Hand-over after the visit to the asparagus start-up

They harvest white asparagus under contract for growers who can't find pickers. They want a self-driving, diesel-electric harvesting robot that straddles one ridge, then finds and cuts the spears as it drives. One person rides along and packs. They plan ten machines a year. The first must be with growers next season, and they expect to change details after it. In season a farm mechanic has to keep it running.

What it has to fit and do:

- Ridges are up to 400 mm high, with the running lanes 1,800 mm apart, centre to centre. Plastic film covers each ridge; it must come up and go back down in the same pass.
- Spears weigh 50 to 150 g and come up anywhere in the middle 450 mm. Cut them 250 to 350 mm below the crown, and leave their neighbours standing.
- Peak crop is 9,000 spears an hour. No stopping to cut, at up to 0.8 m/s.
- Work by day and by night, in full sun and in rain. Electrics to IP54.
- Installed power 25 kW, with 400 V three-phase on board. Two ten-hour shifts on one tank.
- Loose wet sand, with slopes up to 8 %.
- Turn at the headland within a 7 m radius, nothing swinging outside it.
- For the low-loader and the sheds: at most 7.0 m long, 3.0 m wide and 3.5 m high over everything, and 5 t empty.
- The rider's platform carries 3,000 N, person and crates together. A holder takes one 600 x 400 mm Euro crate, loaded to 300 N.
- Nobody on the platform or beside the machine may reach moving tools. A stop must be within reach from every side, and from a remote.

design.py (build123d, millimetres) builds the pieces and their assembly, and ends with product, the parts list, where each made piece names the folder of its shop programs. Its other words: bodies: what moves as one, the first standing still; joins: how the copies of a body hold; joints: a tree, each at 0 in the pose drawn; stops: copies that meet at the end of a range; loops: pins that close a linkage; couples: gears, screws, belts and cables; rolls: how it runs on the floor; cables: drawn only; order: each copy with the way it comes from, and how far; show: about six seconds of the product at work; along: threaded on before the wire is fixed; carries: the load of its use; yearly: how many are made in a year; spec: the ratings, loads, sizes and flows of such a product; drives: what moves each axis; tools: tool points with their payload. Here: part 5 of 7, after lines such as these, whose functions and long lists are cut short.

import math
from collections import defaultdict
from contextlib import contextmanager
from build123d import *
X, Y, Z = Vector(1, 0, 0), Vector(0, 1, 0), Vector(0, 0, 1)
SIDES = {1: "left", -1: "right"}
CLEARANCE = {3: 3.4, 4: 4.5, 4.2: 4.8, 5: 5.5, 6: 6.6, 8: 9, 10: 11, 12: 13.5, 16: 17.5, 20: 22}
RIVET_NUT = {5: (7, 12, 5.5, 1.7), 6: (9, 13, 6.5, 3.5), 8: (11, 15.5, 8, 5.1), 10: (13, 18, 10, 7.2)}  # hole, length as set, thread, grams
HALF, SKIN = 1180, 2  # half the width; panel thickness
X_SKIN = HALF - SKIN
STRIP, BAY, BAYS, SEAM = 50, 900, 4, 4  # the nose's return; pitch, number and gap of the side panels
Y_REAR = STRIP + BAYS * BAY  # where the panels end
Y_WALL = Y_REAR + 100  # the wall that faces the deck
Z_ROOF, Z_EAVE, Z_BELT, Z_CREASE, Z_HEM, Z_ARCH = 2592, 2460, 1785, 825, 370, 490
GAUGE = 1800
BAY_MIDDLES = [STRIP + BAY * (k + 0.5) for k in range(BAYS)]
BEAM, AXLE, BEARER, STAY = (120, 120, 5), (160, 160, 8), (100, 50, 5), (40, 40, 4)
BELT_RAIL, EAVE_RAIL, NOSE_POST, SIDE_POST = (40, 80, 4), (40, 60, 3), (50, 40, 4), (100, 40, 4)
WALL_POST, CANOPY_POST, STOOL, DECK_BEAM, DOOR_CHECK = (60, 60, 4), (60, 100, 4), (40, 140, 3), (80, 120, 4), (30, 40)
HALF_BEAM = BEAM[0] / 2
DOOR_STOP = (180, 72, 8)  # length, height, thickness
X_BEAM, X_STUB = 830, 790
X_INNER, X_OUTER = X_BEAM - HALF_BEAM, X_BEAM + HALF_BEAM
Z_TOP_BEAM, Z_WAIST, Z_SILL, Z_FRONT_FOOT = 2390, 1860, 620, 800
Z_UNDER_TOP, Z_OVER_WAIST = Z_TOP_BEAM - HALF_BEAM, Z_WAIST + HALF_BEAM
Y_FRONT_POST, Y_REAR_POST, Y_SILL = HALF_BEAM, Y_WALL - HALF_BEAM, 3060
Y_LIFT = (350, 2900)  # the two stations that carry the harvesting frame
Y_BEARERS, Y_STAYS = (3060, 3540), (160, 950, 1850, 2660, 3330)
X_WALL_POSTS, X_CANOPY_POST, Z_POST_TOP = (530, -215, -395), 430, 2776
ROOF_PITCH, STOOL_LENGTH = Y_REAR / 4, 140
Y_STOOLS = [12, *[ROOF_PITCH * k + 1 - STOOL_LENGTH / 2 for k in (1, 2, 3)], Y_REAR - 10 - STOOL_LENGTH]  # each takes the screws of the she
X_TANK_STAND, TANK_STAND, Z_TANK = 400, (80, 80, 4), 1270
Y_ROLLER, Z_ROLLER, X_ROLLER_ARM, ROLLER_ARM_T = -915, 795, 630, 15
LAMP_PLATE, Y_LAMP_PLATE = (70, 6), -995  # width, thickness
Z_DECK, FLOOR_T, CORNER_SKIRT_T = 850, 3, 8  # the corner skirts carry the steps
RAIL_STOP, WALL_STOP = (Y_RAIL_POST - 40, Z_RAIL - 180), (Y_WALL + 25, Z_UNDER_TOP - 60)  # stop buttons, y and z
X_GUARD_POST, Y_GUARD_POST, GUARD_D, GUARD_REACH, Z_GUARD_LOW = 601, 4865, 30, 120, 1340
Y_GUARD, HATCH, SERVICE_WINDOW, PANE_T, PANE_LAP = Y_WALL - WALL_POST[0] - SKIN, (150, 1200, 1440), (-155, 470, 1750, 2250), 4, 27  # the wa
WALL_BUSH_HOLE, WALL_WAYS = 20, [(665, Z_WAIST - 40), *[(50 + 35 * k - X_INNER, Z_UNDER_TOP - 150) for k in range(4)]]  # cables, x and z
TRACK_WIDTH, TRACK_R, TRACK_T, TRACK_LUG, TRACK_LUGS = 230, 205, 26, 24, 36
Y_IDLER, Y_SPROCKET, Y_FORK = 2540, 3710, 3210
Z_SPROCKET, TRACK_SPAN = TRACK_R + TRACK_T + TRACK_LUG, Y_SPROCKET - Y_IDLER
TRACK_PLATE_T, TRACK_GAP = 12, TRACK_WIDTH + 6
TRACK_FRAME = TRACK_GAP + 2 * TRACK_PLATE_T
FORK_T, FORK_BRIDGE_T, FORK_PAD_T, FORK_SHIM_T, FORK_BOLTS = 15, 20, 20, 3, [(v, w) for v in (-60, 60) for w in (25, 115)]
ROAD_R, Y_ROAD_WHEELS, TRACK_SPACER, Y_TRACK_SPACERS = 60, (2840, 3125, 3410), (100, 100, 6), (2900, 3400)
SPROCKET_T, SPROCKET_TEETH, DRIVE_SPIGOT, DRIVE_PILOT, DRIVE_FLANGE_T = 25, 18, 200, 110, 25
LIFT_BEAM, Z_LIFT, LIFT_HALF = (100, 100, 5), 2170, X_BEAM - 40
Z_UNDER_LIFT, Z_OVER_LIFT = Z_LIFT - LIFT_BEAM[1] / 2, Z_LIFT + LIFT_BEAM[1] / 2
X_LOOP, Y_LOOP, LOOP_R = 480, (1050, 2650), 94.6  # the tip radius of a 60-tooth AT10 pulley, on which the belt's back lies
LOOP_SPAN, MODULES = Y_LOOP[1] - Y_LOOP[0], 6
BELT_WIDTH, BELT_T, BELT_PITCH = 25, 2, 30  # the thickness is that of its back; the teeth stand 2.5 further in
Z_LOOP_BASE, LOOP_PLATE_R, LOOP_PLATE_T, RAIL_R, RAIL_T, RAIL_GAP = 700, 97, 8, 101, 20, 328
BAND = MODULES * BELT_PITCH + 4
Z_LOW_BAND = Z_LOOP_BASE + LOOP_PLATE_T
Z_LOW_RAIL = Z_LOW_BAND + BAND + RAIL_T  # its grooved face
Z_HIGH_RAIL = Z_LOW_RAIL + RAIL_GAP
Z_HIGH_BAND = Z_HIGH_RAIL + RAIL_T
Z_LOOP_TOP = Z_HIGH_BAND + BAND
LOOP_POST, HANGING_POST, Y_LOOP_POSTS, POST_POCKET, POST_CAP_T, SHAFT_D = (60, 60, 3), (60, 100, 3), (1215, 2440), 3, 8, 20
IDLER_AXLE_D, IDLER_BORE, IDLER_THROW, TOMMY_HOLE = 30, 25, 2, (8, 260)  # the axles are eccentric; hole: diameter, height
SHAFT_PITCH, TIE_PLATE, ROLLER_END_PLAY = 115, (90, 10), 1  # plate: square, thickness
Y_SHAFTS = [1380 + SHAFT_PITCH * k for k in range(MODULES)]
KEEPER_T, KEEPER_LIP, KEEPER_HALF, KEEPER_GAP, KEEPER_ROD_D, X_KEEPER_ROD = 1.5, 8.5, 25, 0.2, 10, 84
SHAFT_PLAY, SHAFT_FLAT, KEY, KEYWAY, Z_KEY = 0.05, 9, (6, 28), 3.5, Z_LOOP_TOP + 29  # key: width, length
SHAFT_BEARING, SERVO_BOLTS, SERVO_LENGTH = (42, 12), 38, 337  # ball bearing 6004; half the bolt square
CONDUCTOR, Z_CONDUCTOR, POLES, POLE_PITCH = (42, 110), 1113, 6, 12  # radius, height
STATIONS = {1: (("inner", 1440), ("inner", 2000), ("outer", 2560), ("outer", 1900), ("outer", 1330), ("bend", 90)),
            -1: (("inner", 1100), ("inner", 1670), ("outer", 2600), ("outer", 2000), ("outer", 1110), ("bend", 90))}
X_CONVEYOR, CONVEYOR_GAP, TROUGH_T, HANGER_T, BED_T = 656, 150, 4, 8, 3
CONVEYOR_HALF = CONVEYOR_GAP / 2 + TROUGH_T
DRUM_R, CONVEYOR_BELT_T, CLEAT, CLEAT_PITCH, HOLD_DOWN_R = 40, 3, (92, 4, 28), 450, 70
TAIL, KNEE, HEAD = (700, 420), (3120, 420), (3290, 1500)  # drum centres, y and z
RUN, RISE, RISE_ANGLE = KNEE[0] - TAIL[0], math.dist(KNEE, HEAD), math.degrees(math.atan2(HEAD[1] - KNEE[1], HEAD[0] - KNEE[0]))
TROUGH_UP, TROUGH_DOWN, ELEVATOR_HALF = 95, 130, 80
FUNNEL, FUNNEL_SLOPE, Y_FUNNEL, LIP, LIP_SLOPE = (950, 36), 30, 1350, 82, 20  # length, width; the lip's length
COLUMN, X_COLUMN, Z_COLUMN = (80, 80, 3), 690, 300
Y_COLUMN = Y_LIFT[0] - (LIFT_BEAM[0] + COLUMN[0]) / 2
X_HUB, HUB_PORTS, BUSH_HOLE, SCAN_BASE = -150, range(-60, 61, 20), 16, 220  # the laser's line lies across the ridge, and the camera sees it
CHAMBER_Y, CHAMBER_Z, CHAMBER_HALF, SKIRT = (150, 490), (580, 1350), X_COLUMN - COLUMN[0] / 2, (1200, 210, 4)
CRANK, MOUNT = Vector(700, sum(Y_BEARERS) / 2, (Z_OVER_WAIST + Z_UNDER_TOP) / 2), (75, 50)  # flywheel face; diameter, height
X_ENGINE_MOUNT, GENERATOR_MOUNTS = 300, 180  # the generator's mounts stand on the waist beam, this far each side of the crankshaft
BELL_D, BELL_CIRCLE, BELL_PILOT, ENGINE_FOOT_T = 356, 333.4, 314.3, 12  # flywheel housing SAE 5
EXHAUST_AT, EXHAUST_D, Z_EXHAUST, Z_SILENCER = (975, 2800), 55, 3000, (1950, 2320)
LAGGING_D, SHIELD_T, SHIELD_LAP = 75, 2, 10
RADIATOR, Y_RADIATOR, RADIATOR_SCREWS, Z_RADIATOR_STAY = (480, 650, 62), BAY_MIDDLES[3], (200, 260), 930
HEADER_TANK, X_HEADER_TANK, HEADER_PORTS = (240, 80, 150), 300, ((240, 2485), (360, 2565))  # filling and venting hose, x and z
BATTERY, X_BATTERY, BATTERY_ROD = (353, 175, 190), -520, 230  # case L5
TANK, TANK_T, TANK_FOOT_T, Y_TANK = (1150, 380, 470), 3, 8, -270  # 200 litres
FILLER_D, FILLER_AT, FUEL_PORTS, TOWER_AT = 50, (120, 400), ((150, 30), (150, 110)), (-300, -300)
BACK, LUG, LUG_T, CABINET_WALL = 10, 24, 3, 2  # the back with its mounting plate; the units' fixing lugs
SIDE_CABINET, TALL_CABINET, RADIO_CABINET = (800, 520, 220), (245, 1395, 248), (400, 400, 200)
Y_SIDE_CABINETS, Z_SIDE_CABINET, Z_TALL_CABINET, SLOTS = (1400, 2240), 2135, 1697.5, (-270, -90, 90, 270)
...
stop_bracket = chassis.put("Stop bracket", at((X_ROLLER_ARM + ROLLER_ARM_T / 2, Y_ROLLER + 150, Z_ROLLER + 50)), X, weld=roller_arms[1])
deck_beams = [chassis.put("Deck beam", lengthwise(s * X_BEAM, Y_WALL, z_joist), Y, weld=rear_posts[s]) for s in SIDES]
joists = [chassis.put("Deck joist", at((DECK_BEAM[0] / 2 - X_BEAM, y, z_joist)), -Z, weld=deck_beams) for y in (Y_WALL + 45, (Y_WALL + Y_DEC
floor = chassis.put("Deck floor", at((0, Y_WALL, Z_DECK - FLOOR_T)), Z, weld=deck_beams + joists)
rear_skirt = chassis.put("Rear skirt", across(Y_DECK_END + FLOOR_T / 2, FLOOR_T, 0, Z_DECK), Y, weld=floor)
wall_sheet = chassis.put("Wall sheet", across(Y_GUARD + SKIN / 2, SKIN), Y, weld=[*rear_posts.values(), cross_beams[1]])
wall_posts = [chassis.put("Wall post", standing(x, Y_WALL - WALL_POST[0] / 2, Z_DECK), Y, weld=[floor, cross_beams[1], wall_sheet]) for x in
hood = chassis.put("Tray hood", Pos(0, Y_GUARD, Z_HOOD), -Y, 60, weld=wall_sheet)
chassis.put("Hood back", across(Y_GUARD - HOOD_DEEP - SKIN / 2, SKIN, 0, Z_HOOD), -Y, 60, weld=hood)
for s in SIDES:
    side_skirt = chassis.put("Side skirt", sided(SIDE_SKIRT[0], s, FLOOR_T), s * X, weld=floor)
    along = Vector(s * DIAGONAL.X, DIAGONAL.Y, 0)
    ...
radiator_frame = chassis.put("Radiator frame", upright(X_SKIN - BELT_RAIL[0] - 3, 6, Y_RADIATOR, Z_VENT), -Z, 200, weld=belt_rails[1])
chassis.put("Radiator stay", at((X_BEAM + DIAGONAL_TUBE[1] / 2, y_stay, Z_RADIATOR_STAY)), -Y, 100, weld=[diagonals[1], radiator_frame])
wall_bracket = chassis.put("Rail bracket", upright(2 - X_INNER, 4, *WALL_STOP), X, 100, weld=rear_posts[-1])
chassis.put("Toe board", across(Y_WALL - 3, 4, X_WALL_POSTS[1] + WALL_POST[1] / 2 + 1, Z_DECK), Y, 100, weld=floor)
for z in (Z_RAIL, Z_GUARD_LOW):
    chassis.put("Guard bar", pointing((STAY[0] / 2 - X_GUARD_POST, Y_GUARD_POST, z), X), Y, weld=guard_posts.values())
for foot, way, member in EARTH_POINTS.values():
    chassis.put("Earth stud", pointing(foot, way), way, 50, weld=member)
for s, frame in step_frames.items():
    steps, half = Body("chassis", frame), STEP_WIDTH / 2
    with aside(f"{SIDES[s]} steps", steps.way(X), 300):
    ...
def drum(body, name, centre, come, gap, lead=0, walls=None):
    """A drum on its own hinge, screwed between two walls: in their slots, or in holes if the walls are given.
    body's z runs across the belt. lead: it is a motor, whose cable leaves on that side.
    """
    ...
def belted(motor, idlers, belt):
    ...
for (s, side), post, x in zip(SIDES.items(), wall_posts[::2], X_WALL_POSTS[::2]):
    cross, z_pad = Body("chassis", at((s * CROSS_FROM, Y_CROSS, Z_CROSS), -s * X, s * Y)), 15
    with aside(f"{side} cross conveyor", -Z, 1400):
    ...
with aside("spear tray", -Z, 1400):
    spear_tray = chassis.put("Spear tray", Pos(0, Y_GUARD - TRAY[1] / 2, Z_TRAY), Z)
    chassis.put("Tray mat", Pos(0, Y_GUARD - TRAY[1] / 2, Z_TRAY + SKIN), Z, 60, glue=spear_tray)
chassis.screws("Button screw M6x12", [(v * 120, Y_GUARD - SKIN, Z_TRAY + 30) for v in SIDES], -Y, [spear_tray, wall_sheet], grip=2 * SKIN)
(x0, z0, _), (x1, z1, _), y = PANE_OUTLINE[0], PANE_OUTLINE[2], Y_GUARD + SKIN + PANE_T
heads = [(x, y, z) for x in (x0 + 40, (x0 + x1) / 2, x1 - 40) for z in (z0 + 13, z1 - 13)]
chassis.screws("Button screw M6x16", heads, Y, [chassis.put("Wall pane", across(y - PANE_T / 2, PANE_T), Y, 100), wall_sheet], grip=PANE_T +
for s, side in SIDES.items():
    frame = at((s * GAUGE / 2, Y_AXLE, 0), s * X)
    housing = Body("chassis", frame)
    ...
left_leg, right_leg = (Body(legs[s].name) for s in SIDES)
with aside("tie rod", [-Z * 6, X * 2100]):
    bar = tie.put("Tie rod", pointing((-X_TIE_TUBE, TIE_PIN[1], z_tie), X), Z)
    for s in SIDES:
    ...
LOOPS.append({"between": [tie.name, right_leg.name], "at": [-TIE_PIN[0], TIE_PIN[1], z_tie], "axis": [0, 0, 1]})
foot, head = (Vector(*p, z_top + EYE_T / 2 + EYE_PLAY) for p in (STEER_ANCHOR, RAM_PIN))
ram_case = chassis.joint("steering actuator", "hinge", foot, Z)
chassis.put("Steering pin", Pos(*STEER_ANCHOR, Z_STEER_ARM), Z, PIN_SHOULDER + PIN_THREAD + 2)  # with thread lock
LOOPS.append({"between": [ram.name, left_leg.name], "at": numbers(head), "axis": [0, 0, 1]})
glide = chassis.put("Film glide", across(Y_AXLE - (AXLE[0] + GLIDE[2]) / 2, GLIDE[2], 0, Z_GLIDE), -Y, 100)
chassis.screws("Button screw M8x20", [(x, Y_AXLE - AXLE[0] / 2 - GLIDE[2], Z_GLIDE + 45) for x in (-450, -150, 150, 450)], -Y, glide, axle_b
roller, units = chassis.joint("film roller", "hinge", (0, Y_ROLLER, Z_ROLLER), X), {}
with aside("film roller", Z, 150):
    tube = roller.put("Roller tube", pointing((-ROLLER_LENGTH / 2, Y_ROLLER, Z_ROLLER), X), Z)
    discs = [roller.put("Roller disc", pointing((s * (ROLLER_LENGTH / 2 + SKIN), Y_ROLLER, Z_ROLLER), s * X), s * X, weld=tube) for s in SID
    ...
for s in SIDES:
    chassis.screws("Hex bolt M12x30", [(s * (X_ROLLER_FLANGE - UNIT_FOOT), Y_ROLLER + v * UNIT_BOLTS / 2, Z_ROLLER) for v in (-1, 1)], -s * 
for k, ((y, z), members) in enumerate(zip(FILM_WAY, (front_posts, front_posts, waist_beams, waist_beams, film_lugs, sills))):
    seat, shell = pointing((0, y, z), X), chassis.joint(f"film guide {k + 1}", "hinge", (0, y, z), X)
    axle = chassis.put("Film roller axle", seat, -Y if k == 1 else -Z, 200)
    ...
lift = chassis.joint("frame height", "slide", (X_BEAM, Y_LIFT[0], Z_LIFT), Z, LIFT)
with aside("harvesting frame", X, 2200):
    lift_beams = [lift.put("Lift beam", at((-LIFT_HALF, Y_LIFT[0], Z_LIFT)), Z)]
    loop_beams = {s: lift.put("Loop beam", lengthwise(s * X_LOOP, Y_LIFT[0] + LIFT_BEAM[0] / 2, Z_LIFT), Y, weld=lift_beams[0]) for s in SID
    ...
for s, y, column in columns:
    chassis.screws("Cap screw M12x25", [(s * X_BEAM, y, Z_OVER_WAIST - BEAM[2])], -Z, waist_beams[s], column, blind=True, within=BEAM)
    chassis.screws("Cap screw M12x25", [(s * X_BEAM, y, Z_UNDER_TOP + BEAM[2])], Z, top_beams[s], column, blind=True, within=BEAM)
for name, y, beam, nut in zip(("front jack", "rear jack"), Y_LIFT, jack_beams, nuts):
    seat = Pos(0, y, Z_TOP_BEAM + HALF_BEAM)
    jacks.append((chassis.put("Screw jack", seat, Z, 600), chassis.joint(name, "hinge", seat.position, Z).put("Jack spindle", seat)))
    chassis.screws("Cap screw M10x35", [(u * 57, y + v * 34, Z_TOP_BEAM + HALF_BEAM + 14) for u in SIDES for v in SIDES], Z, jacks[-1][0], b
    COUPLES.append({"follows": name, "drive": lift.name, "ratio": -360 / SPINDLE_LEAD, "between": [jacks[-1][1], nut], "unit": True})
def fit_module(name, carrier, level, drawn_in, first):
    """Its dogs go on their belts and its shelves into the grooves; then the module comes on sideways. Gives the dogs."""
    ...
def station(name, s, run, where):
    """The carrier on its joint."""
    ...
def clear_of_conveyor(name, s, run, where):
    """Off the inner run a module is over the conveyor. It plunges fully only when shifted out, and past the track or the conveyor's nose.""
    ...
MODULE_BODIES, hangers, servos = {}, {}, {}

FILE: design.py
for s, side in SIDES.items():
    loop, names = Body(lift.name, Pos(s * X_LOOP, Y_LOOP[0])), [f"{side} module {k + 1}" for k in range(MODULES)]
    y_posts, y_shafts = ([y - Y_LOOP[0] for y in ys] for ys in (Y_LOOP_POSTS, Y_SHAFTS))
    shafts = [loop.joint(f"{name} shaft", "hinge", (0, y, Z_LOW_RAIL), Z) for name, y in zip(names, y_shafts)]

    def posts(name, z, way=Z, **joins):
        return [loop.put(name, standing(0, y, z), None if k else way, **joins) for k, y in enumerate(y_posts)]

    def idlers(z0, y, way):
        for k in range(MODULES)[::way]:
            loop.put("Belt idler", Pos(0, y, z0 + BELT_PITCH * k), way * Z, 200)

    def band_of_belts(z0, way):
        """Gives the keepers' rods with their feet, and each drive pulley with its belt. The rods' tapped ends point to way."""
        rods, wheels, levels = [], [], [z0 + BELT_PITCH * k for k in range(MODULES)]
        for first in range(0, MODULES, 2):
            pair = (first, 1), (first + 1, -1)
            feet = [Vector(v * X_KEEPER_ROD, y_shafts[first] + SHAFT_PITCH / 2, z0 + (BAND if way > 0 else 0)) for v in SIDES]
            with aside(f"{side} keepers {levels[first]:.0f}", Z, 800):
                posts_of_pair = [loop.put("Keeper rod", at(foot, X, -way * Z), None if k else Z) for k, foot in enumerate(feet)]
                for k, tail in pair:
                    for up in SIDES:
                        loop.put("Belt keeper", at((0, y_shafts[k], levels[k] + (0 if up > 0 else BELT_PITCH)), up * tail * X, up * Z), Z, weld=posts_of_pair)
                wheels += [shafts[k].put("Drive pulley", Pos(0, y_shafts[k], levels[k]), -tail * Y) for k, tail in pair]
            rods += zip(posts_of_pair, feet)
            for k, _ in pair:
                shafts[k].set_screw("Set screw M8x12", (SHAFT_FLAT, y_shafts[k], levels[k] + BELT_PITCH / 2), X, wheels[k])
        # Each belt is threaded in and closed by its pin joint; the eccentric axles then draw the matched set to 500 N a run.
        return rods, [(wheel, loop.put("Module belt", Pos(0, 0, z), "threaded")) for wheel, z in zip(wheels, levels)]

    def fix_keepers(rods, way, plate_copy):
        for keeper_rod, foot in rods:
            loop.screws("Button screw M5x16", [foot + way * LOOP_PLATE_T], way, plate_copy, keeper_rod, blind=True)

    with aside(f"{side} loop", -Z, 1400):
        base = loop.put("Loop base", Pos(0, 0, Z_LOOP_BASE), Z)
        hangers[s] = [loop.put("Conveyor hanger", upright(s * (X_CONVEYOR - CONVEYOR_HALF - HANGER_T / 2 - X_LOOP), HANGER_T, y, Z_LOOP_BASE), -Z, weld=base) for y in y_posts]
        posts("Band post", Z_LOW_BAND, weld=base)
        axles = {}
        for y in (0, LOOP_SPAN):
            with aside(f"{side} idler axle {y}", Z, 100):
                axles[y - IDLER_THROW] = loop.put("Idler axle", Pos(0, y - IDLER_THROW, Z_LOW_BAND), Z)
                idlers(Z_LOW_BAND, y, -1)
        for y, axle in axles.items():
            loop.screws("Cap screw M10x30", [(0, y, Z_LOOP_BASE)], -Z, base, axle, blind=True)
        spindles = [shaft.put("Drive shaft", Pos(0, y, Z_LOOP_BASE), None if k else Z) for k, (shaft, y) in enumerate(zip(shafts, y_shafts))]
        rods, low_band = band_of_belts(Z_LOW_BAND, -1)
        fix_keepers(rods, -Z, base)
        rail = loop.put("Loop rail", Pos(0, 0, Z_LOW_RAIL), Z, 700)
        for shaft, spindle, y in zip(shafts, spindles, y_shafts):
            loop.put("Shaft bearing outer ring", Pos(0, y, Z_LOW_RAIL - SHAFT_BEARING[1]), Z, 650, press=rail)
            shaft.put("Shaft bearing inner ring", Pos(0, y, Z_LOW_RAIL - SHAFT_BEARING[1]), glue=spindle)
        rail_posts, carriers = posts("Rail post", Z_LOW_RAIL - POST_POCKET), []
        conductor = loop.put("Conductor rail", Pos(0, 0, Z_CONDUCTOR), Z, 500)
        for post, y in zip(rail_posts, y_posts):
            for way in SIDES:
                loop.screws("Button screw M5x25", [(way * CONDUCTOR[0], y, Z_CONDUCTOR + CONDUCTOR[1] - 12)], way * X, conductor, post, riveted=CONDUCTOR[0] - LOOP_POST[0] / 2)
        loop.put("Loop rail", at((0, 0, Z_HIGH_RAIL), -X, -Z), Z, 500)
        for y in (0, LOOP_SPAN):
            idlers(Z_HIGH_BAND, y, 1)
        rods, _ = band_of_belts(Z_HIGH_BAND, 1)
        with aside(f"{side} loop top", Z, 300):
            top, z_top = loop.put("Loop top", Pos(0, 0, Z_LOOP_TOP), Z), Z_LOOP_TOP + LOOP_PLATE_T
            posts("Band post", Z_HIGH_BAND, -Z, weld=top)
            for post, y in zip(posts("Hanging post", z_top, weld=top), y_posts):
                loop.put("Post cap", Pos(0, y, Z_UNDER_LIFT - POST_CAP_T), Z, 60, weld=post)
        fix_keepers(rods, Z, top)
        loop.put("Feed bush", Pos(0, FEED_HOLE[0] - Y_LOOP[0], z_top), Z, 30, snap=top)
        for y, axle in axles.items():
            loop.screws("Cap screw M10x30", [(0, y, z_top)], Z, top, axle, blind=True)
        for k, y in enumerate(y_shafts):
            shafts[k].put("Shaft key", at((SHAFT_D / 2 - KEYWAY, y, Z_KEY), Z, X), X, 30)
            servos[s, k] = loop.put("Loop servo", Pos(0, y, z_top), Z, 100), shafts[k].put("Loop servo hub", Pos(0, y, z_top))
            loop.screws("Cap screw M8x20", [(v * SERVO_BOLTS, y + v * SERVO_BOLTS, z_top + 10) for v in SIDES], Z, servos[s, k][0], top)
        for k, name in enumerate(names):
            carrier, drawn_in = station(name, s, *STATIONS[s][k])
            carriers.append((carrier, fit_module(name, carrier, k, drawn_in, clear_of_conveyor(name, s, *STATIONS[s][k]))))
    for y in y_posts:
        loop.put("Tie plate", Pos(0, y, Z_OVER_LIFT), Z, 40)
        loop.put("Loop tie rod", Pos(0, y, Z_OVER_LIFT + TIE_PLATE[1] + 25), Z, 1600)
        drill(loop_beams[s], loop.point((0, y, Z_OVER_LIFT)), -Z, CLEARANCE[16], LIFT_BEAM[1])
        loop.put("Lock nut M16", Pos(0, y, Z_OVER_LIFT + TIE_PLATE[1]), Z, 40)
        loop.put("Tie plate", Pos(0, y, Z_LOOP_BASE - TIE_PLATE[1]), -Z, 40)
        loop.put("Lock nut M16", pointing((0, y, Z_LOOP_BASE - TIE_PLATE[1]), -Z), -Z, 40)
    for k, (carrier, dogs) in enumerate(carriers):
        # While a spade is in the soil, its servo is held to 150 N, so that the carrier follows the ground.
        drive(carrier, servos[s, k], *((38, 95, 300) if STATIONS[s][k][0] == "bend" else (400, 1000, 2000)), brake=True)
        COUPLES.append({"follows": shafts[k].name, "drive": carrier.name, "between": [low_band[k][0], dogs[0]], "belt": low_band[k][1]})


# ---------------------------------------------------------------- Tracks
for s, side in SIDES.items():
    unit = Body("chassis", at((s * GAUGE / 2, Y_IDLER, Z_SPROCKET), Y, X))
    out, half = s * Z, TRACK_FRAME / 2
    with aside(f"{side} track", -Z, 400):
        plates = {-s: unit.put("Inner track plate", Pos(0, 0, -s * (half - TRACK_PLATE_T / 2) - TRACK_PLATE_T / 2), Z)}
        spacers = [unit.put("Track spacer", at((y - Y_IDLER, 70, -TRACK_GAP / 2), Z, Y), out, weld=plates[-s]) for y in Y_TRACK_SPACERS]
        plates[s] = unit.put("Outer track plate", Pos(0, 0, s * (half - TRACK_PLATE_T / 2) - TRACK_PLATE_T / 2), out, weld=spacers)
        lugs = {way: unit.put("Tension lug", at((60, 0, way * TRACK_GAP / 2), -way * Z, X), -X, weld=plates[way]) for way in SIDES}
        pads = {way: unit.put("Fork pad", Pos(Y_FORK - Y_IDLER, 0, way * (TRACK_GAP - FORK_PAD_T) / 2 - FORK_PAD_T / 2), Y, weld=plates[way]) for way in SIDES}
        for way in SIDES:
            z = way * (TRACK_GAP / 2 - 22)
            with aside(f"{side} tension bolt {SIDES[way]}", unit.way(X), 90):
                unit.screws("Hex bolt M16x80", [(106, 0, z)], X, [], lugs[way])
                unit.put("Jam nut", at((80, 0, z), Y, X), -X, 70)
        idler = unit.joint(f"{side} idler", "hinge", (0, 0, 0), Z)
        axle, idler_wheel = unit.put("Track idler axle", Location(), -X), idler.put("Track idler", Location())
        for way in SIDES:
            unit.screws("Hex bolt M16x40", [(0, 0, way * half)], way * Z, [], axle, blind=True)
        for k, y in enumerate(Y_ROAD_WHEELS):
            centre = Vector(y - Y_IDLER, ROAD_R - TRACK_R, 0)
            axle = unit.put("Road wheel axle", Pos(centre), -Y)
            unit.joint(f"{side} road wheel {k + 1}", "hinge", centre, Z).put("Road wheel", Pos(centre))
            for way in SIDES:
                unit.screws("Hex bolt M12x30", [centre + Z * way * half], way * Z, plates[way], axle, blind=True)
        wheel, seat = unit.joint(f"{side} track", "hinge", (TRACK_SPAN, 0, 0), Z), at((TRACK_SPAN, 0, -s * half), X, out)
        motor, hub = unit.put("Track gearmotor", seat, -out), wheel.put("Track gearmotor hub", seat)
        unit.screws("Cap screw M12x40", [(*on_circle(124, 30 + 60 * k, TRACK_SPAN), -s * (half + DRIVE_FLANGE_T)) for k in range(6)], -out, motor, plates[-s])
        sprocket = wheel.put("Sprocket", Pos(TRACK_SPAN, 0, -SPROCKET_T / 2), [out * 55, X * 450])
        wheel.screws("Hex bolt M12x45", [(*on_circle(78, 30 + 60 * k, TRACK_SPAN), s * SPROCKET_T / 2) for k in range(6)], out, sprocket, hub, blind=True)
        track = unit.put("Rubber track", Location(), "wound")  # levered over the wheels with the idler run back
    shim = unit.put("Fork shim", Pos(Y_FORK - Y_IDLER, 0, s * (half + FORK_SHIM_T / 2) - FORK_SHIM_T / 2), X, 220)
    for way, shims in ((-s, []), (s, [shim])):
        heads = [(Y_FORK - Y_IDLER + v, w, way * (half + FORK_T + FORK_SHIM_T * len(shims))) for v, w in FORK_BOLTS]
        unit.screws("Hex bolt M16x50", heads, way * Z, [forks[s][way], *shims, plates[way]], pads[way])
    drive(wheel, (motor, hub), 900, 1800, 280, brake=True)
    COUPLES.append({"follows": idler.name, "drive": wheel.name, "between": [idler_wheel, sprocket], "belt": track})


# ---------------------------------------------------------------- Conveyors
for s, side in SIDES.items():
    trough, slope = Body(lift.name, at((s * X_CONVEYOR, *KNEE), Y, X)), Rot(0, 0, RISE_ANGLE)
    with aside(f"{side} conveyor", [s * X * 2, -Z * 150, -Y * 260, -Z * 1400]):
        sides = {-1: trough.put("Trough side", Pos(0, 0, -CONVEYOR_HALF), Z)}
        risers = {-1: trough.put("Elevator side", slope * Pos(0, 0, -CONVEYOR_HALF), Z, weld=sides[-1])}
        beds = [trough.put("Trough bed", at((60 - RUN, DRUM_R, -CONVEYOR_GAP / 2), X, -Y), Z, weld=sides[-1]),
                trough.put("Elevator bed", slope * at((ELEVATOR_FROM + 20, DRUM_R, -CONVEYOR_GAP / 2), X, -Y), Z, weld=risers[-1]),
                trough.put("Elevator cover", slope * at((ELEVATOR_FROM + 60, ELEVATOR_HALF, -CONVEYOR_GAP / 2), X, -Y), Z, weld=risers[-1]),
                trough.put("Elevator lip", slope * Pos(RISE + 5, 2 - ELEVATOR_HALF) * Rot(0, 0, -90 - LIP_SLOPE) * at((0, 0, -CONVEYOR_GAP / 2), X, -Y), Z, weld=risers[-1])]
        sides[1] = trough.put("Trough side", Pos(0, 0, CONVEYOR_GAP / 2), Z, weld=beds[0])
        risers[1] = trough.put("Elevator side", slope * Pos(0, 0, CONVEYOR_GAP / 2), Z, weld=[*beds[1:], sides[1]])
        for way in SIDES:
            edge = Vector(Y_FUNNEL + FUNNEL[0] * (way < 0) - KNEE[0], TROUGH_UP - BED_T, way * CONVEYOR_GAP / 2)
            trough.put("Trough funnel", at(edge, way * X, Y) * Rot(-FUNNEL_SLOPE, 0, 0), Y, 60, weld=sides[way])
        motor = drum(trough, f"{side} conveyor", up_slope(RISE), Vector(up_slope(1)), CONVEYOR_GAP, s)
        idlers = [drum(trough, f"{side} tail drum", (-RUN, 0), -X, CONVEYOR_GAP), drum(trough, f"{side} knee drum", (0, 0), -Y, CONVEYOR_GAP, walls=sides)]
        belted(motor, idlers, trough.put("Conveyor belt", Location(), "threaded"))
        reach = DRUM_R + CONVEYOR_BELT_T + HOLD_DOWN_R
        for way in SIDES:
            seat = Vector(-reach * math.tan(math.radians(RISE_ANGLE / 2)), reach, way * CONVEYOR_GAP / 2)
            trough.put("Hold down wheel", pointing(seat - Z * way * 0.2, -way * Z), Vector(-1, 1, 0))
            trough.put("Hold down screw", pointing(seat, -way * Z), -way * Z, 40)
            drill(sides[way], trough.point(seat), way * X, 8, 15, "tapped")
            trough.put("Lock nut M8", pointing(seat + Z * way * TROUGH_T, way * Z), way * Z, 25)
    for hanger, y in zip(hangers[s], Y_LOOP_POSTS):
        for w in (-95, 84):
            heads = [(y + v - KNEE[0], w, -s * CONVEYOR_GAP / 2) for v in (-90, 90)]
            trough.screws("Button screw M8x25", heads, s * Z, [sides[-s], hanger], grip=TROUGH_T + HANGER_T, room=2, beside=[Y * math.copysign(60, w)])

# ---------------------------------------------------------------- Scanning chamber
y_middle = sum(CHAMBER_Y) / 2
with aside("scanning chamber", -Z, 1400):
    chamber_columns = {s: lift.put(f"Chamber column {side}", standing(s * X_COLUMN, Y_COLUMN, Z_COLUMN), Z if s > 0 else None) for s, side in SIDES.items()}
    with aside("chamber box", Y, 500):
        shell = lift.put("Chamber shell", across(CHAMBER_Y[0] + SKIN / 2, SKIN, 0, CHAMBER_Z[0]), Z)
        back = lift.put("Chamber back", across(CHAMBER_Y[1] - SKIN / 2, SKIN, 0, CHAMBER_Z[0]), Y, weld=shell)
        roof = lift.put("Chamber roof", Pos(0, y_middle, CHAMBER_Z[1]), Z, weld=[shell, back])
    for s, column in chamber_columns.items():
        lift.screws("Button screw M6x16", [(s * (CHAMBER_HALF - SKIN), Y_COLUMN, z) for z in (CHAMBER_Z[0] + 80, CHAMBER_Z[1] - 80)], -s * X, shell, column, riveted=SKIN)
    for name, y, half in (("Camera", y_middle - SCAN_BASE / 2, 32), ("Line laser", y_middle + SCAN_BASE / 2, 21)):
        unit = lift.put(name, Pos(0, y, CHAMBER_Z[1] + 3), Z)
        lift.screws("Button screw M4x12", [(v * half, y, CHAMBER_Z[1]) for v in SIDES], -Z, roof, unit, blind=True)
    hub = lift.put("Sensor hub", Pos(X_HUB, y_middle, CHAMBER_Z[1] + 3), Z)
    lift.screws("Button screw M4x12", [(X_HUB, y_middle + v * 60, CHAMBER_Z[1]) for v in SIDES], -Z, roof, hub, blind=True)
    for wall, y, way in ((shell, CHAMBER_Y[0], -1), (back, CHAMBER_Y[1], 1)):
        skirt = lift.put("Chamber skirt", across(y + way * SKIRT[2] / 2, SKIRT[2], 0, CHAMBER_Z[0]), way * Y)
        strip = lift.put("Skirt strip", across(y + way * (SKIRT[2] + 2), 4, 0, CHAMBER_Z[0]), way * Y)
        lift.screws("Button screw M6x20", [(x, y - way * SKIN, CHAMBER_Z[0] + 15) for x in (-540, -180, 180, 540)], -way * Y, [wall, skirt, strip], grip=SKIN + SKIRT[2] + 4)
    for s, column in chamber_columns.items():
        lift.put("Cable bush", Pos(s * 300, y_middle + 90, CHAMBER_Z[1] + 3), Z, 30, snap=roof)
        lamp = lift.put("Work lamp", at((s * 300, y_middle, CHAMBER_Z[1]), X, -Z), -Z)
        lift.screws("Button screw M6x12", [(s * 300 + v, y_middle, CHAMBER_Z[1] + 3) for v in (-23, 23)], Z, roof, lamp, blind=True)
        unit = lift.put("Ridge sensor", at((s * CHAMBER_HALF, Y_COLUMN, Z_COLUMN + 50), Y, -s * X), -s * X)
        lift.screws("Button screw M5x20", [(s * (CHAMBER_HALF - 6), Y_COLUMN, Z_COLUMN + 50 + v) for v in (-28, 28)], -s * X, unit, column, riveted=6)
for s in SIDES:
    heads = [(s * X_COLUMN, Y_COLUMN + COLUMN[0] / 2 - COLUMN[2], Z_LIFT + v * 30) for v in SIDES]
    lift.screws("Cap screw M10x25", heads, -Y, chamber_columns[s], lift_beams[0], riveted=COLUMN[2], within=COLUMN)


# ---------------------------------------------------------------- Generating set
mounts = {}
for x, y, member, section in (*[(X_ENGINE_MOUNT, y, bearer, BEARER) for bearer, y in zip(bearers, Y_BEARERS)], *[(X_BEAM, CRANK.Y + v * GENERATOR_MOUNTS, waist_beams[1], BEAM) for v in SIDES]):
    mounts[x, y] = chassis.put("Engine mount", Pos(x, y, Z_OVER_WAIST), Z, 100)
    seat = Vector(x, y, Z_OVER_WAIST - section[2])
    reach_into(member, seat, Z, 12, *section[1:])
    chassis.put("Lock nut M12", pointing(seat, -Z), [-Z * (section[1] + 20), -Y * 150])
with aside("generating set", [Z * 5, -X * 450, Z * 900]):
    engine = chassis.put("Diesel engine", Pos(CRANK), Z)
    generator = chassis.put("Generator", at(CRANK, Y, X), X)
    for half in (range(4), range(4, 8)):
        chassis.screws("Cap screw M10x35", [CRANK + Vector(15, *on_circle(BELL_CIRCLE / 2, 22.5 + 45 * k)) for k in half], X, generator, engine, blind=True)
for (x, y), mount in mounts.items():
    chassis.screws("Hex bolt M12x30", [(x, y, Z_OVER_WAIST + MOUNT[1] + ENGINE_FOOT_T)], Z, generator if x > CRANK.X else engine, mount, blind=True)
chassis.put("Heat shield", across(Y_STAYS[3] + (STAY[0] + SHIELD_T) / 2, SHIELD_T), Y, 100, weld=[stays[3] for stays in outriggers[1]])  # once the harvesting frame is in
silencer = chassis.put("Silencer", at((X_OUTER, EXHAUST_AT[1], sum(Z_SILENCER) / 2), Y, X), [X * 30, Z * 800])
for beam, v in ((waist_beams[1], -255), (top_beams[1], 255)):
    chassis.screws("Hex bolt M8x25", [(X_OUTER + 5, EXHAUST_AT[1], sum(Z_SILENCER) / 2 + v)], X, silencer, beam, riveted=5)
stack = chassis.put("Exhaust stack", Pos(*EXHAUST_AT, Z_SILENCER[1]), Z, weld=silencer)
chassis.put("Stack lagging", Pos(*EXHAUST_AT, Z_SILENCER[1]), "wound", tie=stack)
x_radiator = X_SKIN - BELT_RAIL[0] - 6
radiator = chassis.put("Radiator", at((x_radiator, Y_RADIATOR, Z_VENT), Y, X), [-X * 10, -Y * 600, X * 300])
heads = [(x_radiator + 6, Y_RADIATOR + v * RADIATOR_SCREWS[0], Z_VENT + w * RADIATOR_SCREWS[1]) for v in SIDES for w in SIDES]
chassis.screws("Button screw M8x20", heads, X, radiator_frame, radiator, blind=True)
battery = Body("chassis", Pos(X_BATTERY, Y_BEARERS[0], Z_OVER_WAIST + 3))
battery.put("Battery tray", Pos(0, 0, -3), Z, 700, weld=bearers[0])
battery.put("Battery", Location(), Z, 700)
bar = battery.put("Battery bar", Pos(0, 0, BATTERY[2]), Z, 500)
for x in (v * (BATTERY[0] / 2 + 22) for v in SIDES):
    battery.put("Rivet nut M8", Pos(x, 0, -3), Z, 25, crimp=bearers[0])  # the rods end inside the bearer, as the film passes under it
    drill(bearers[0], battery.point((x, 0, -3)), -Z, RIVET_NUT[8][0], 10, "rivet")
    battery.put("Battery rod", Pos(x, 0, BATTERY[2] + 20), Z, 500)
    drill(bar, battery.point((x, 0, BATTERY[2])), Z, CLEARANCE[8], 5)
    battery.put("Lock nut M8", Pos(x, 0, BATTERY[2] + 5), Z, 30)

# ---------------------------------------------------------------- Fuel tank
tank, x_end = Body("chassis", Pos(0, Y_TANK, Z_TANK)), TANK[0] / 2 + TANK_T
with aside("fuel tank", Z, 1400):
    shell = tank.put("Tank shell", Location(), Z)
    for s in SIDES:
        tank.put("Tank baffle", upright(s * TANK[0] / 6, TANK_T, 0, TANK_T), Z, 500, weld=shell)
    top = tank.put("Tank shell", at((0, 0, TANK[2] + TANK_T), X, -Z), Z, 500, weld=shell)
    ends = [tank.put(name, upright(s * (x_end - TANK_T / 2), TANK_T), s * X, weld=[shell, top]) for s, name in zip(SIDES, ("Tank port end", "Tank end"))]
    feet = {s: tank.put("Tank foot", Pos(s * X_TANK_STAND, 0, -TANK_FOOT_T), -Z, weld=shell) for s in SIDES}
    pad = tank.put("Tower pad", Pos(TOWER_AT[0], TOWER_AT[1] - Y_TANK, TANK[2] + TANK_T), Z, weld=top)
    filler = Pos(x_end, *FILLER_AT) * Rot(FILLER_RISE, 0, 0)
    pipe = tank.put("Filler pipe", filler, X, weld=ends[0])
    tank.put("Filler cap", filler * pointing(FILLER_PATH[-1], Y), Z, weld=pipe)
    for port in FUEL_PORTS:
        tank.put("Fuel union", pointing((x_end, *port), X), X, weld=ends[0])
for s in SIDES:
    for v in SIDES:
        tank.screws("Hex bolt M10x30", [(s * X_TANK_STAND, v * (TANK_HALF + 19), 0)], Z, [feet[s], saddles[s]], grip=2 * TANK_FOOT_T, room=2, beside=[v * Y * 200])
z_tower = Z_TANK + TANK[2] + TANK_T + 10
chassis.screws("Cap screw M5x12", [(TOWER_AT[0] + v * 37, TOWER_AT[1], z_tower + 5) for v in SIDES], Z, chassis.put("Signal tower", Pos(*TOWER_AT, z_tower), Z), pad)


# ---------------------------------------------------------------- Cabinets
def fit_unit(wall, name, place, into, blind=True):
    """Screws a unit on by its lugs, and gives its own frame."""
    unit = Body("chassis", wall.frame * place)
    heads = [(0, v * (UNITS[name][1] + LUG) / 2, LUG_T) for v in SIDES]
    unit.screws("Cap screw M5x10", heads, Z, unit.put(name, Location(), Z, 260), into, blind)
    unit.high = UNITS[name][1] / 2
    return unit


def shut(wall, name, size, box, door=None):
    door = door or wall.put(f"{name} door", Pos(0, 0, size[2]), Z, 100)
    wall.screws("Button screw M6x12", [(x, y, size[2] + CABINET_WALL) for x, y in door_screws(size)], Z, door, box, blind=True)


def fit_hoods(wall, name, size, places):
    """A cover with its fan and its outlet."""
    door = wall.put(f"{name} door", Pos(0, 0, size[2]), Z)
    for hood, (u, v) in places.items():
        wall.screws("Button screw M4x12", [(u + w * 60, v + w * 60, size[2]) for w in SIDES], -Z, door, wall.put(hood, Pos(u, v, size[2] + CABINET_WALL), Z, 60), blind=True)
    return door


DRIVE_UNITS = ({"jack": "Small inverter", "first servos": "Servo inverter", "last servos": "Servo inverter"},
               {"modules": "Module supply", "conveyor": "Small inverter", "cross conveyor": "Small inverter", "track": "Track inverter"})
TALL_UNITS = {1: ("Power cabinet", (("Terminal rail", -600), ("Main switch", MAIN_SWITCH_AT), ("Main contactor", -220), ("Main contactor", 0), ("Supply module", 300), ("Terminal rail", 580))),
              -1: ("Control cabinet", (("Terminal rail", -600), ("Control supply", -420), ("Vision computer", -150), ("Controller", 120), ("Safety relay", 340), ("Terminal rail", 580)))}
drive_units, tall_units, tall_walls, fan_walls = {}, {}, {}, []
for s in SIDES:
    for y, units in zip(Y_SIDE_CABINETS, DRIVE_UNITS):
        wall = on_side(at((X_OUTER, y, Z_SIDE_CABINET), Y, X), s)
        box = wall.put("Side cabinet", Location(), Z, 320)
        for beam, v in ((waist_beams[s], -235), (top_beams[s], 235)):
            wall.screws("Button screw M8x30", [(u * 340, v, BACK) for u in SIDES], Z, box, beam, riveted=BACK)
        for (duty, name), u in zip(units.items(), SLOTS[-len(units):]):
            drive_units[s, duty] = fit_unit(wall, name, Pos(s * u, 0, BACK), box)
        with aside(f"{SIDES[s]} cabinet door {y:.0f}", s * X, 100):
            door = fit_hoods(wall, "Side cabinet", SIDE_CABINET, FAN_PLACES)
        shut(wall, "Side cabinet", SIDE_CABINET, box, door)
        fan_walls.append(wall)
    # The power cabinet opens to the deck. The control cabinet has the radio cabinet and the extinguisher behind it, and opens forward, under the side door.
    (name, units), y_back = TALL_UNITS[s], Y_WALL - (TALL_CABINET[2] + CABINET_WALL) * (s > 0)
    wall = tall_walls[s] = Body("chassis", at((s * (X_OUTER + TALL_CABINET[0] / 2), y_back, Z_TALL_CABINET), -s * X, s * Y))
    with aside(name.lower(), Y, 300):
        box = wall.put(name, Location(), Z)
        tall_units[s] = [fit_unit(wall, unit, Pos(0, v, BACK), box) for unit, v in units]
    heads = [(TALL_CABINET[0] / 2 - CABINET_WALL, v, abs(Y_REAR_POST - y_back)) for v in (-525, 15, 500)]
    wall.screws("Button screw M8x20", heads, -X, box, rear_posts[s], riveted=CABINET_WALL, beside=[Z * 300])
    with aside(f"{name.lower()} door", s * Y, 150 if s > 0 else 70):
        door = fit_hoods(wall, name, TALL_CABINET, TALL_FAN_PLACES)
        if s > 0:
            handle = wall.put("Main switch handle", Pos(0, MAIN_SWITCH_AT, TALL_CABINET[2] + CABINET_WALL), Z, 160)
            wall.screws("Button screw M4x10", [(w * 24, MAIN_SWITCH_AT + w * 24, TALL_CABINET[2]) for w in SIDES], -Z, door, handle, blind=True)
    shut(wall, name, TALL_CABINET, box, door)
nose_box = fit_unit(chassis, "Junction box", at((0, 0, Z_TOP_BEAM), X, -Y), cross_beams[0], False)
resistor = fit_unit(chassis, "Braking resistor", at((290, Y_LIFT[1] - HALF_BEAM, Z_TOP_BEAM), Z, -Y), jack_beams[1], False)  # out of the operator's reach


# ---------------------------------------------------------------- Deck equipment
def facing_deck(x, z, y=Y_WALL):
    return Body("chassis", at((x, y, z), -X, Y))


def stop_station(place, bracket, thickness):
    station = Body("chassis", place)
    box = station.put("Stop station", Location(), Z, 50)
    station.put("Stop station mushroom", Pos(0, 0, STATION[1]))
    station.screws("Button screw M4x12", [(0, v * STATION[2], -thickness) for v in SIDES], -Z, bracket, box, blind=True, room=50)
    return station


rail_stops = {s: stop_station(sided(at((HALF + 4, *RAIL_STOP), Y, X), s), rail_brackets[s], 4) for s in SIDES}
wall_stop = stop_station(at((4 - X_INNER, *WALL_STOP), Y, X), wall_bracket, 4)
roller_stop = stop_station(Pos(X_ROLLER_ARM + ROLLER_ARM_T / 2 + 50, Y_ROLLER + 150, Z_ROLLER + 56), stop_bracket, 6)

for x, z in WALL_WAYS:
    chassis.put("Wall bush", pointing((x, Y_GUARD, z), -Y), -Y, 30, snap=wall_sheet)

x_post = X_WALL_POSTS[0] + WALL_POST[1] / 2
engine_box = facing_deck(x_post + ENGINE_BOX[0] / 2, Z_ENGINE_BOX, Y_WALL - WALL_POST[0] + 5)
chassis.screws("Cap screw M8x16", [(x_post - WALL_POST[2], Y_WALL - WALL_POST[0] / 2, Z_ENGINE_BOX + v) for v in (-270, 20, 270)], -X, wall_posts[0],
               engine_box.put("Engine control box", Location(), Z), blind=True, within=WALL_POST)
wall = facing_deck(*EXTINGUISHER_AT)
wall.screws("Hex bolt M8x25", [(0, v * (EXTINGUISHER[1] / 2 + 15), 5) for v in SIDES], Z, wall.put("Extinguisher box", Location(), Z), rear_posts[-1], riveted=5)
wall = facing_deck(*RADIO_AT)
box = wall.put("Radio cabinet", Location(), Z)
wall.screws("Button screw M8x30", [(RADIO_AT[0] + X_BEAM + u * 30, v * 160, BACK) for u in SIDES for v in SIDES], Z, box, rear_posts[-1], riveted=BACK)
receiver = fit_unit(wall, "Radio receiver", Pos(0, 20, BACK), box)
door = wall.put("Radio cabinet door", Pos(0, 0, RADIO_CABINET[2]), Z, 100)
wall.put("Radio cabinet pane", Pos(0, 0, RADIO_CABINET[2] - 3))
shut(wall, "Radio cabinet", RADIO_CABINET, box, door)

wall = facing_deck(*PANEL_AT)
screen = Body("chassis", wall.frame * Pos(0, 0, 10) * Rot(0, -PANEL_TURN, 0) * Pos(PANEL_OUT, 0, -6))
with aside("touch panel", Y, 200):
    bracket = wall.put("Panel bracket", Location(), Z)
    screen.screws("Button screw M4x12", [(u * VESA / 2, v * VESA / 2, -4) for u in SIDES for v in SIDES], -Z, bracket, screen.put("Touch panel", Location(), Z, 100), blind=True)
wall.screws("Button screw M8x20", [(-62, v, 4) for v in (-15, 45)], Z, bracket, cross_beams[1], riveted=4)

stand = Body("chassis", Pos(*CRATE_POST_AT))
with aside("crate post", Z, 100):
    foot = stand.put("Crate post foot", Pos(0, 0, Z_DECK), Z)
    post = stand.put("Crate post", standing(0, 0, Z_DECK + 8), Z, weld=foot)
z_clamp = Z_DECK - FLOOR_T - DECK_BEAM[1] - 8
stand.put("Crate post foot", Pos(0, 0, z_clamp), -Z, 100)  # a second one, under the joist

stand.screws("Hex bolt M8x150", [(u * 65, v * 49, Z_DECK + 8) for u in SIDES for v in SIDES], Z, [foot, floor], grip=Z_DECK + 8 - z_clamp)
disc = stand.put("Crate post disc", across(-(CRATE_POST[0] + HOLDER_T) / 2, HOLDER_T, 0, Z_CRATE_POST), -Y, 100)
stand.screws("Button screw M6x20", [(0, -CRATE_POST[0] / 2 - HOLDER_T, Z_CRATE_POST - v) for v in (25, 85)], -Y, disc, post, riveted=HOLDER_T)
holder = Body("chassis", stand.frame * Pos(CRATE_POST[0] / 2, 0, Z_CRATE))
with aside("crate holder", X, 200):
    back = holder.put("Holder back", upright(HOLDER_T / 2, HOLDER_T), Z)
    shelf = holder.put("Holder shelf", Pos(HOLDER_T, 0, -3), X, weld=back)
    for v in SIDES:
        holder.put("Holder cheek", across(v * (HOLDER_HALF + HOLDER_T / 2), HOLDER_T), v * Y, weld=[back, shelf])
holder.screws("Button screw M6x20", [(HOLDER_T, v * 20, w) for v in SIDES for w in (-35, HOLDER_Z[1] - 25)], X, back, post, riveted=HOLDER_T)
holder.put("Crate", Pos(HOLDER_T + 6 + CRATE[0] / 2, 0), [Z * 35, X * 450], rests=shelf)


# ---------------------------------------------------------------- Doors
side_stops = {}
for s, side in SIDES.items():
    # The gas strut holds the door up, and passes over centre to close it; the lock holds it shut until the modules stand still.
    foot, head = (Vector(s * p[0], Y_STRUT, p[1]) for p in (STRUT_FOOT, STRUT_HEAD))
    way, seat = (head - foot).normalized(), Vector(foot.X, Y_STRUT - STRUT_SHOULDER / 2, foot.Z)
    tube = chassis.joint(f"{side} strut", "hinge", foot, -s * Y)
    piston = tube.joint(f"{side} strut rod", "slide", foot, way, (-2, round(STRUT_OPEN - STRUT_SHUT + 3)))
    strut = tube.put("Gas strut tube", at(foot, Y.cross(way), way), s * X, 200), piston.put("Gas strut rod", at(foot, Y.cross(way), way))
    chassis.put("Strut screw", pointing(seat, Y), Y, 40)
    drill(strut_posts[s], seat, -Y, 8, 20, "tapped")
    drill(nose_posts[s], seat, -Y, CLEARANCE[8], 20)
    latch = on_side(at((X_DOOR_BACK, *LOCK_AT), Y, X), s)
    latch.screws("Cap screw M5x20", [(v * 40, 0, -DOOR_STOP[2]) for v in SIDES], -Z, door_stops[s], latch.put("Door lock", Location(), Z, 60), blind=True)

    door = chassis.joint(f"{side} door", "hinge", (s * X_HINGE, 0, Z_BELT), -s * Y, (0, DOOR_SWING), holds_by=list(strut))
    x, z_top = s * X_DOOR_FRAME, Z_DOOR_TOP - DOOR_TUBE[1] / 2
    hinges = []
    with aside(f"{side} door", [s * X * 15, -Z * 90, s * X * 400]):
        top_rail = door.put("Door top rail", sided(lengthwise(X_DOOR_FRAME, DOOR_FROM, Z_DOOR_TOP - DOOR_BOX / 2), s, 0), Z)
        uprights = [("Door stile", DOOR_FROM + DOOR_BOX / 2), *[("Door rib", y) for y in Y_DOOR_RIBS]]
        ribs = [door.put(name, standing(x, y, Z_DOOR_LOW_RAIL + DOOR_TUBE[1] / 2), -Z, weld=top_rail) for name, y in uprights]
        low_rail = door.put("Door low rail", lengthwise(x, DOOR_FROM, Z_DOOR_LOW_RAIL), -Z, weld=ribs)
        lug = door.put("Strut lug", sided(across(DOOR_FROM - 6, 12, *STRUT_HEAD), s, 12), -Y, weld=ribs[0])
        check_arm = door.put("Door check arm", sided(across(DOOR_FROM - 6, 12, X_HINGE, Z_BELT), s, 12), -Y, weld=top_rail)
        pivot = Vector(head.X, Y_STRUT + STRUT_SHOULDER / 2, head.Z)
        drill(door.put("Strut boss", pointing(pivot, Y), -Y, 60, weld=lug), pivot, Y, 8, 16, "blind")
        skins = [door.put(name, sided(at((X_SKIN, y, Z_CREASE), Y, X), s), s * X, weld=[top_rail, low_rail])
                 for name, y in zip((f"Front skin {side}", "Middle skin", f"Arch skin {side}", f"Rear skin {side}"), BAY_MIDDLES)]
        keep = Body(door.name, latch.frame * Pos(0, 0, DOOR_TUBE[1] - LOCK_PLATE_T))
        keep.screws("Button screw M5x8", [(v * 40, 0, LOCK_PLATE_T + SKIN) for v in SIDES], Z, skins[3], keep.put("Door lock plate", Location(), -Z, 60), blind=True)
        side_stops[s] = [Body(door.name, sided(at((X_SKIN, y, Z_SIDE_STOP), Y, X), s)) for y in SIDE_STOPS.values()]
        for button, k in zip(side_stops[s], SIDE_STOPS):
            drill(skins[k], button.point((0, 0, SKIN)), button.way(-Z), 22.5, 10)
            button.put("Nose stop button", Pos(0, 0, SKIN), Z, 60)
            button.put("Nose stop mushroom", Pos(0, 0, SKIN))
            button.put("Stop button nut", Rot(180, 0, 0), -Z, 60)
        if s > 0:
            vent = Body(door.name, at((HALF, BAY_MIDDLES[3], Z_VENT), Y, X))
            mesh, frame = vent.put("Vent mesh", Location(), Z), vent.put("Vent frame", Pos(0, 0, 1), Z)
            heads = [(u * (VENT[0] / 2 - 15), v * (VENT[1] / 2 - 15), 1 + SKIN) for u in (-1, 1) for v in (-1, 0, 1)]
            vent.screws("Button screw M4x12", heads, Z, [frame, mesh, skins[3]], grip=1 + 2 * SKIN)
        for y in Y_HINGES:
            pin = Vector(s * X_HINGE, y, Z_BELT)
            leaf = door.put("Hinge door leaf", at(pin, -s * Y, s * X), s * X)
            hinges.append(chassis.put("Hinge frame leaf", at(pin, s * Y, s * X)))
            door.screws("Button screw M6x20", [(s * (HALF + HINGE[2]), y + v, z_top) for v in (-25, 25)], s * X, [leaf, skins[(y - STRIP) // BAY]], top_rail, riveted=HINGE[2] + SKIN)
    for y, leaf in zip(Y_HINGES, hinges):
        chassis.screws("Button screw M6x20", [(s * (HALF + HINGE[2]), y + v, Z_BELT + 23) for v in (-25, 25)], s * X, leaf, belt_rails[s], riveted=HINGE[2] + SKIN)

    door.put("Strut screw", pointing(pivot, -Y), -Y, 40)
    LOOPS.append({"between": [piston.name, door.name], "at": numbers(head), "axis": [0, 1, 0]})
    STOPS += [{"joint": door.name, "at": 0, "between": [ribs[-1], door_stops[s]]}, {"joint": door.name, "at": DOOR_SWING, "between": [check_arm, door_checks[s]]}]


# ---------------------------------------------------------------- Nose: flat facets that meet at their inner edges, TIG welded outside and dressed
cheeks, pods, nose_stops = {}, [], {}
with aside("nose", -Y, 900):
    face = chassis.put("Nose face", FACE[0], -Y)
    apron = chassis.put("Nose apron", APRON[0], -Y, weld=face)
    brow = chassis.put("Brow", BROW_BAND[0], Z, weld=face)
    chin = chassis.put("Chin", CHIN_BAND[0] * Pos(0, 0, -SKIN), Y, weld=apron)
    recess = chassis.put("Recess floor", at(RECESS_FLOOR - Z * SKIN), -Z, weld=brow)
    recess_ends = {s: chassis.put("Recess end", upright(s * (LIGHT_BAR[0] + SKIN) / 2, SKIN, RECESS_FLOOR.Y, RECESS_FLOOR.Z), -Z, weld=[brow, recess]) for s in SIDES}
    for s, side in SIDES.items():
        upper = chassis.put(f"Upper cheek {side}", sided(CHEEK, s), s * X, weld=face)
        cheeks[s] = upper, chassis.put(f"Lower cheek {side}", sided(CHEEK, s), s * X, weld=[apron, upper, chin])
        chassis.put("Temple", sided(TEMPLE[0], s, SKIN), Z, weld=[brow, upper])

    chassis.put("Nose rib", Pos(0, 0, Z_BELT - RIB[1]), Y, weld=[apron, cheeks[1][1], cheeks[-1][1]])
    pane = FACE[0] * Pos(0, 0, -WINDOW_SEAL_T)
    chassis.put("Window", pane, Y, glue=chassis.put("Window seal", pane, Y, glue=face))
    chassis.put("Window trim", FACE[0] * Pos(0, 0, SKIN), -Y, glue=face)
    front = Body("chassis", APRON[0])
    grille = front.put("Grille", Pos(0, 0, SKIN), Z)
    front.screws("Button screw M4x12", [(x, v, SKIN + GRILLE_T) for x in (-550, 0, 550) for v in (13, GRILLE[1] - 11)], Z, [grille, apron], grip=SKIN + GRILLE_T)
    chassis.put("Cable bush", Pos(0, Y_LIGHT_BAR + 70, RECESS_FLOOR.Z), Z, 30, snap=recess)
    z_bar = RECESS_FLOOR.Z + LIGHT_BAR[2] / 2 + 2
    light_bar = chassis.put("Light bar", at((0, Y_LIGHT_BAR, z_bar)), Z)
    for s in SIDES:
        chassis.screws("Button screw M6x12", [(s * (LIGHT_BAR[0] / 2 + SKIN), Y_LIGHT_BAR + v, z_bar - 12) for v in (-12, 12)], s * X, recess_ends[s], light_bar, blind=True)
        for along, z in LAMPS:
            centre = sided(CHEEK * Pos(-along, z - Z_BELT), s)
            pod = Body("chassis", centre if s > 0 else centre * Rot(0, 0, 180))
            with aside(f"{SIDES[s]} headlamp {z}", pod.way(-Z), 100):
                rim = pod.put("Bucket flange", Pos(0, 0, -BUCKET_FLANGE), Z)
                bucket = pod.put("Lamp bucket", at(-LAMP_AXIS * BUCKET_DEPTH, LAMP_UP, LAMP_AXIS), -LAMP_AXIS, weld=rim)
                back = -LAMP_AXIS * (BUCKET_DEPTH + BUCKET_FLOOR)
                bottom = pod.put("Bucket floor", at(back, LAMP_UP, LAMP_AXIS), -LAMP_AXIS, weld=bucket)
                lamp = pod.put("Headlamp", at((0, 0, 0), Y, LAMP_AXIS), LAMP_AXIS)
                pod.screws("Button screw M6x16", [back + Y * v for v in (-10, 10)], -LAMP_AXIS, bottom, lamp, blind=True)
            pods.append(pod)
            pod.screws("Tapping screw 4.2x13", [(u, v, SKIN) for u, v in LAMP_SCREWS], Z, cheeks[s][0], rim)
        button = nose_stops[s] = on_side(CHEEK * Pos(-NOSE_STOP[0], NOSE_STOP[1] - Z_BELT), s)
        button.put("Nose stop button", Pos(0, 0, SKIN), Z, 60)
        button.put("Nose stop mushroom", Pos(0, 0, SKIN))
        button.put("Stop button nut", Rot(180, 0, 0), -Z, 60)
for s in SIDES:
    for piece, heights in zip(cheeks[s], ((1860, 2380), (900, 1300, 1720))):
        chassis.screws("Button screw M6x16", [(s * HALF, STRIP / 2, z) for z in heights], s * X, piece, nose_posts[s], riveted=SKIN)
    for name, above in WORK_LAMPS:
        y = Y_LAMP_PLATE - LAMP_PLATE[1]
        lamp = chassis.put(name, at((s * X_ROLLER_ARM, y, Z_ROLLER + above), X, -Y), -Y)
        chassis.screws("Cap screw M6x16", [(s * X_ROLLER_ARM + v, Y_LAMP_PLATE, Z_ROLLER + above) for v in (-23, 23)], Y, lamp_plates[s], lamp, blind=True)

# ---------------------------------------------------------------- Roof and canopy
for k in range(4):
    y = ROOF_PITCH * k + 2
    if k < 3:
        roof = chassis.put("Roof sheet", at((0, y, CROWN.Z)), Z)
    else:
        with aside("engine roof", Z, 600):
            roof = chassis.put("Engine roof", at((0, y, CROWN.Z)), Z)
            gable = chassis.put("Gable", across(Y_REAR - SKIN / 2, SKIN, 0, Z_EAVE), -Z, weld=roof)
    for s in SIDES:
        for stool, v in zip(stools[s][k:], (Y_STOOLS[k] + STOOL_LENGTH - 30 - y, Y_STOOLS[k + 1] + 30 - y)):
            chassis.screws("Button screw M6x16", [(s * X_BEAM, y + v, Z_ROOF)], Z, roof, stool, riveted=SKIN)
for x, z in HEADER_PORTS:
    chassis.put("Wall bush", pointing((x, Y_REAR, z), Y), Y, 30, snap=gable)
header = Body("chassis", Pos(X_HEADER_TANK, Y_REAR + 50, Z_TOP_BEAM + HALF_BEAM))
header.screws("Hex bolt M8x25", [(v * (HEADER_TANK[0] / 2 + 16), 0, 5) for v in SIDES], Z, header.put("Header tank", Location(), Z), cross_beams[1], riveted=5)

tabs = []
with aside("canopy", Z, 400):
    top = chassis.put("Canopy top", at((0, Y_WALL, Z_CANOPY)), Z)
    rim_ends = [chassis.put("Canopy front", CANOPY_FRONT[0], -Y, weld=top), chassis.put("Canopy rear", CANOPY_REAR[0] * Pos(0, 0, -SKIN), Y, weld=top)]
    rear_tabs, side_tabs = {}, {}
    for s in SIDES:
        last = rim_ends[0]
        for name, (place, _) in CANOPY_FACETS.items():
            last = chassis.put(name, sided(place, s, SKIN), s * X, weld=[top, last])
        JOINS.append([last, rim_ends[1], "weld"])
        x_front, x_rear = X_CANOPY_POST - CANOPY_POST[1] / 2, X_GUARD_POST - STAY[0] / 2
        front_tab = chassis.put("Canopy front tab", upright(s * (x_front - CANOPY_TAB_T / 2), CANOPY_TAB_T, CANOPY_RIM[0][1], Z_CANOPY_RIM), -Z, weld=top)
        side_tabs[s] = chassis.put("Canopy tab", sided(at((CANOPY_RIM[1][0], Y_WALL, Z_CANOPY_RIM), -X, Y), s, CANOPY_TAB_T), -Z, weld=top)
        rear_tabs[s] = chassis.put("Canopy rear tab", sided(at((x_rear, CANOPY_RIM[3][1], Z_CANOPY_RIM), -Y, -X), s, CANOPY_TAB_T), -Z, weld=top)
        tabs += [(front_tab, canopy_posts[s], (s * (x_front - CANOPY_TAB_T), Y_LIFT[1] + 20), -s * X), (side_tabs[s], side_posts[s], (s * (HALF - 20), Y_WALL + CANOPY_TAB_T), Y),
                 (rear_tabs[s], guard_posts[s], (s * (x_rear - CANOPY_TAB_T), Y_GUARD_POST), -s * X)]
    for s in SIDES:
        place = at(BRACE_TO + Z * (Z_CANOPY_RIM + 50 + 8 * s), BRACE_FROM - BRACE_TO)
        chassis.put("Canopy brace", sided(place, s, 0), -Z, weld=[rear_tabs[s], side_tabs[-s]])
for tab, post, (x, y), way in tabs:
    chassis.screws("Hex bolt M8x25", [(x, y, Z_CANOPY_RIM - v) for v in (22, 58)], way, tab, post, riveted=CANOPY_TAB_T)
y_bar, z_rear_bar = CANOPY_RIM[3][1] - 105, Z_CANOPY_RIM + 42
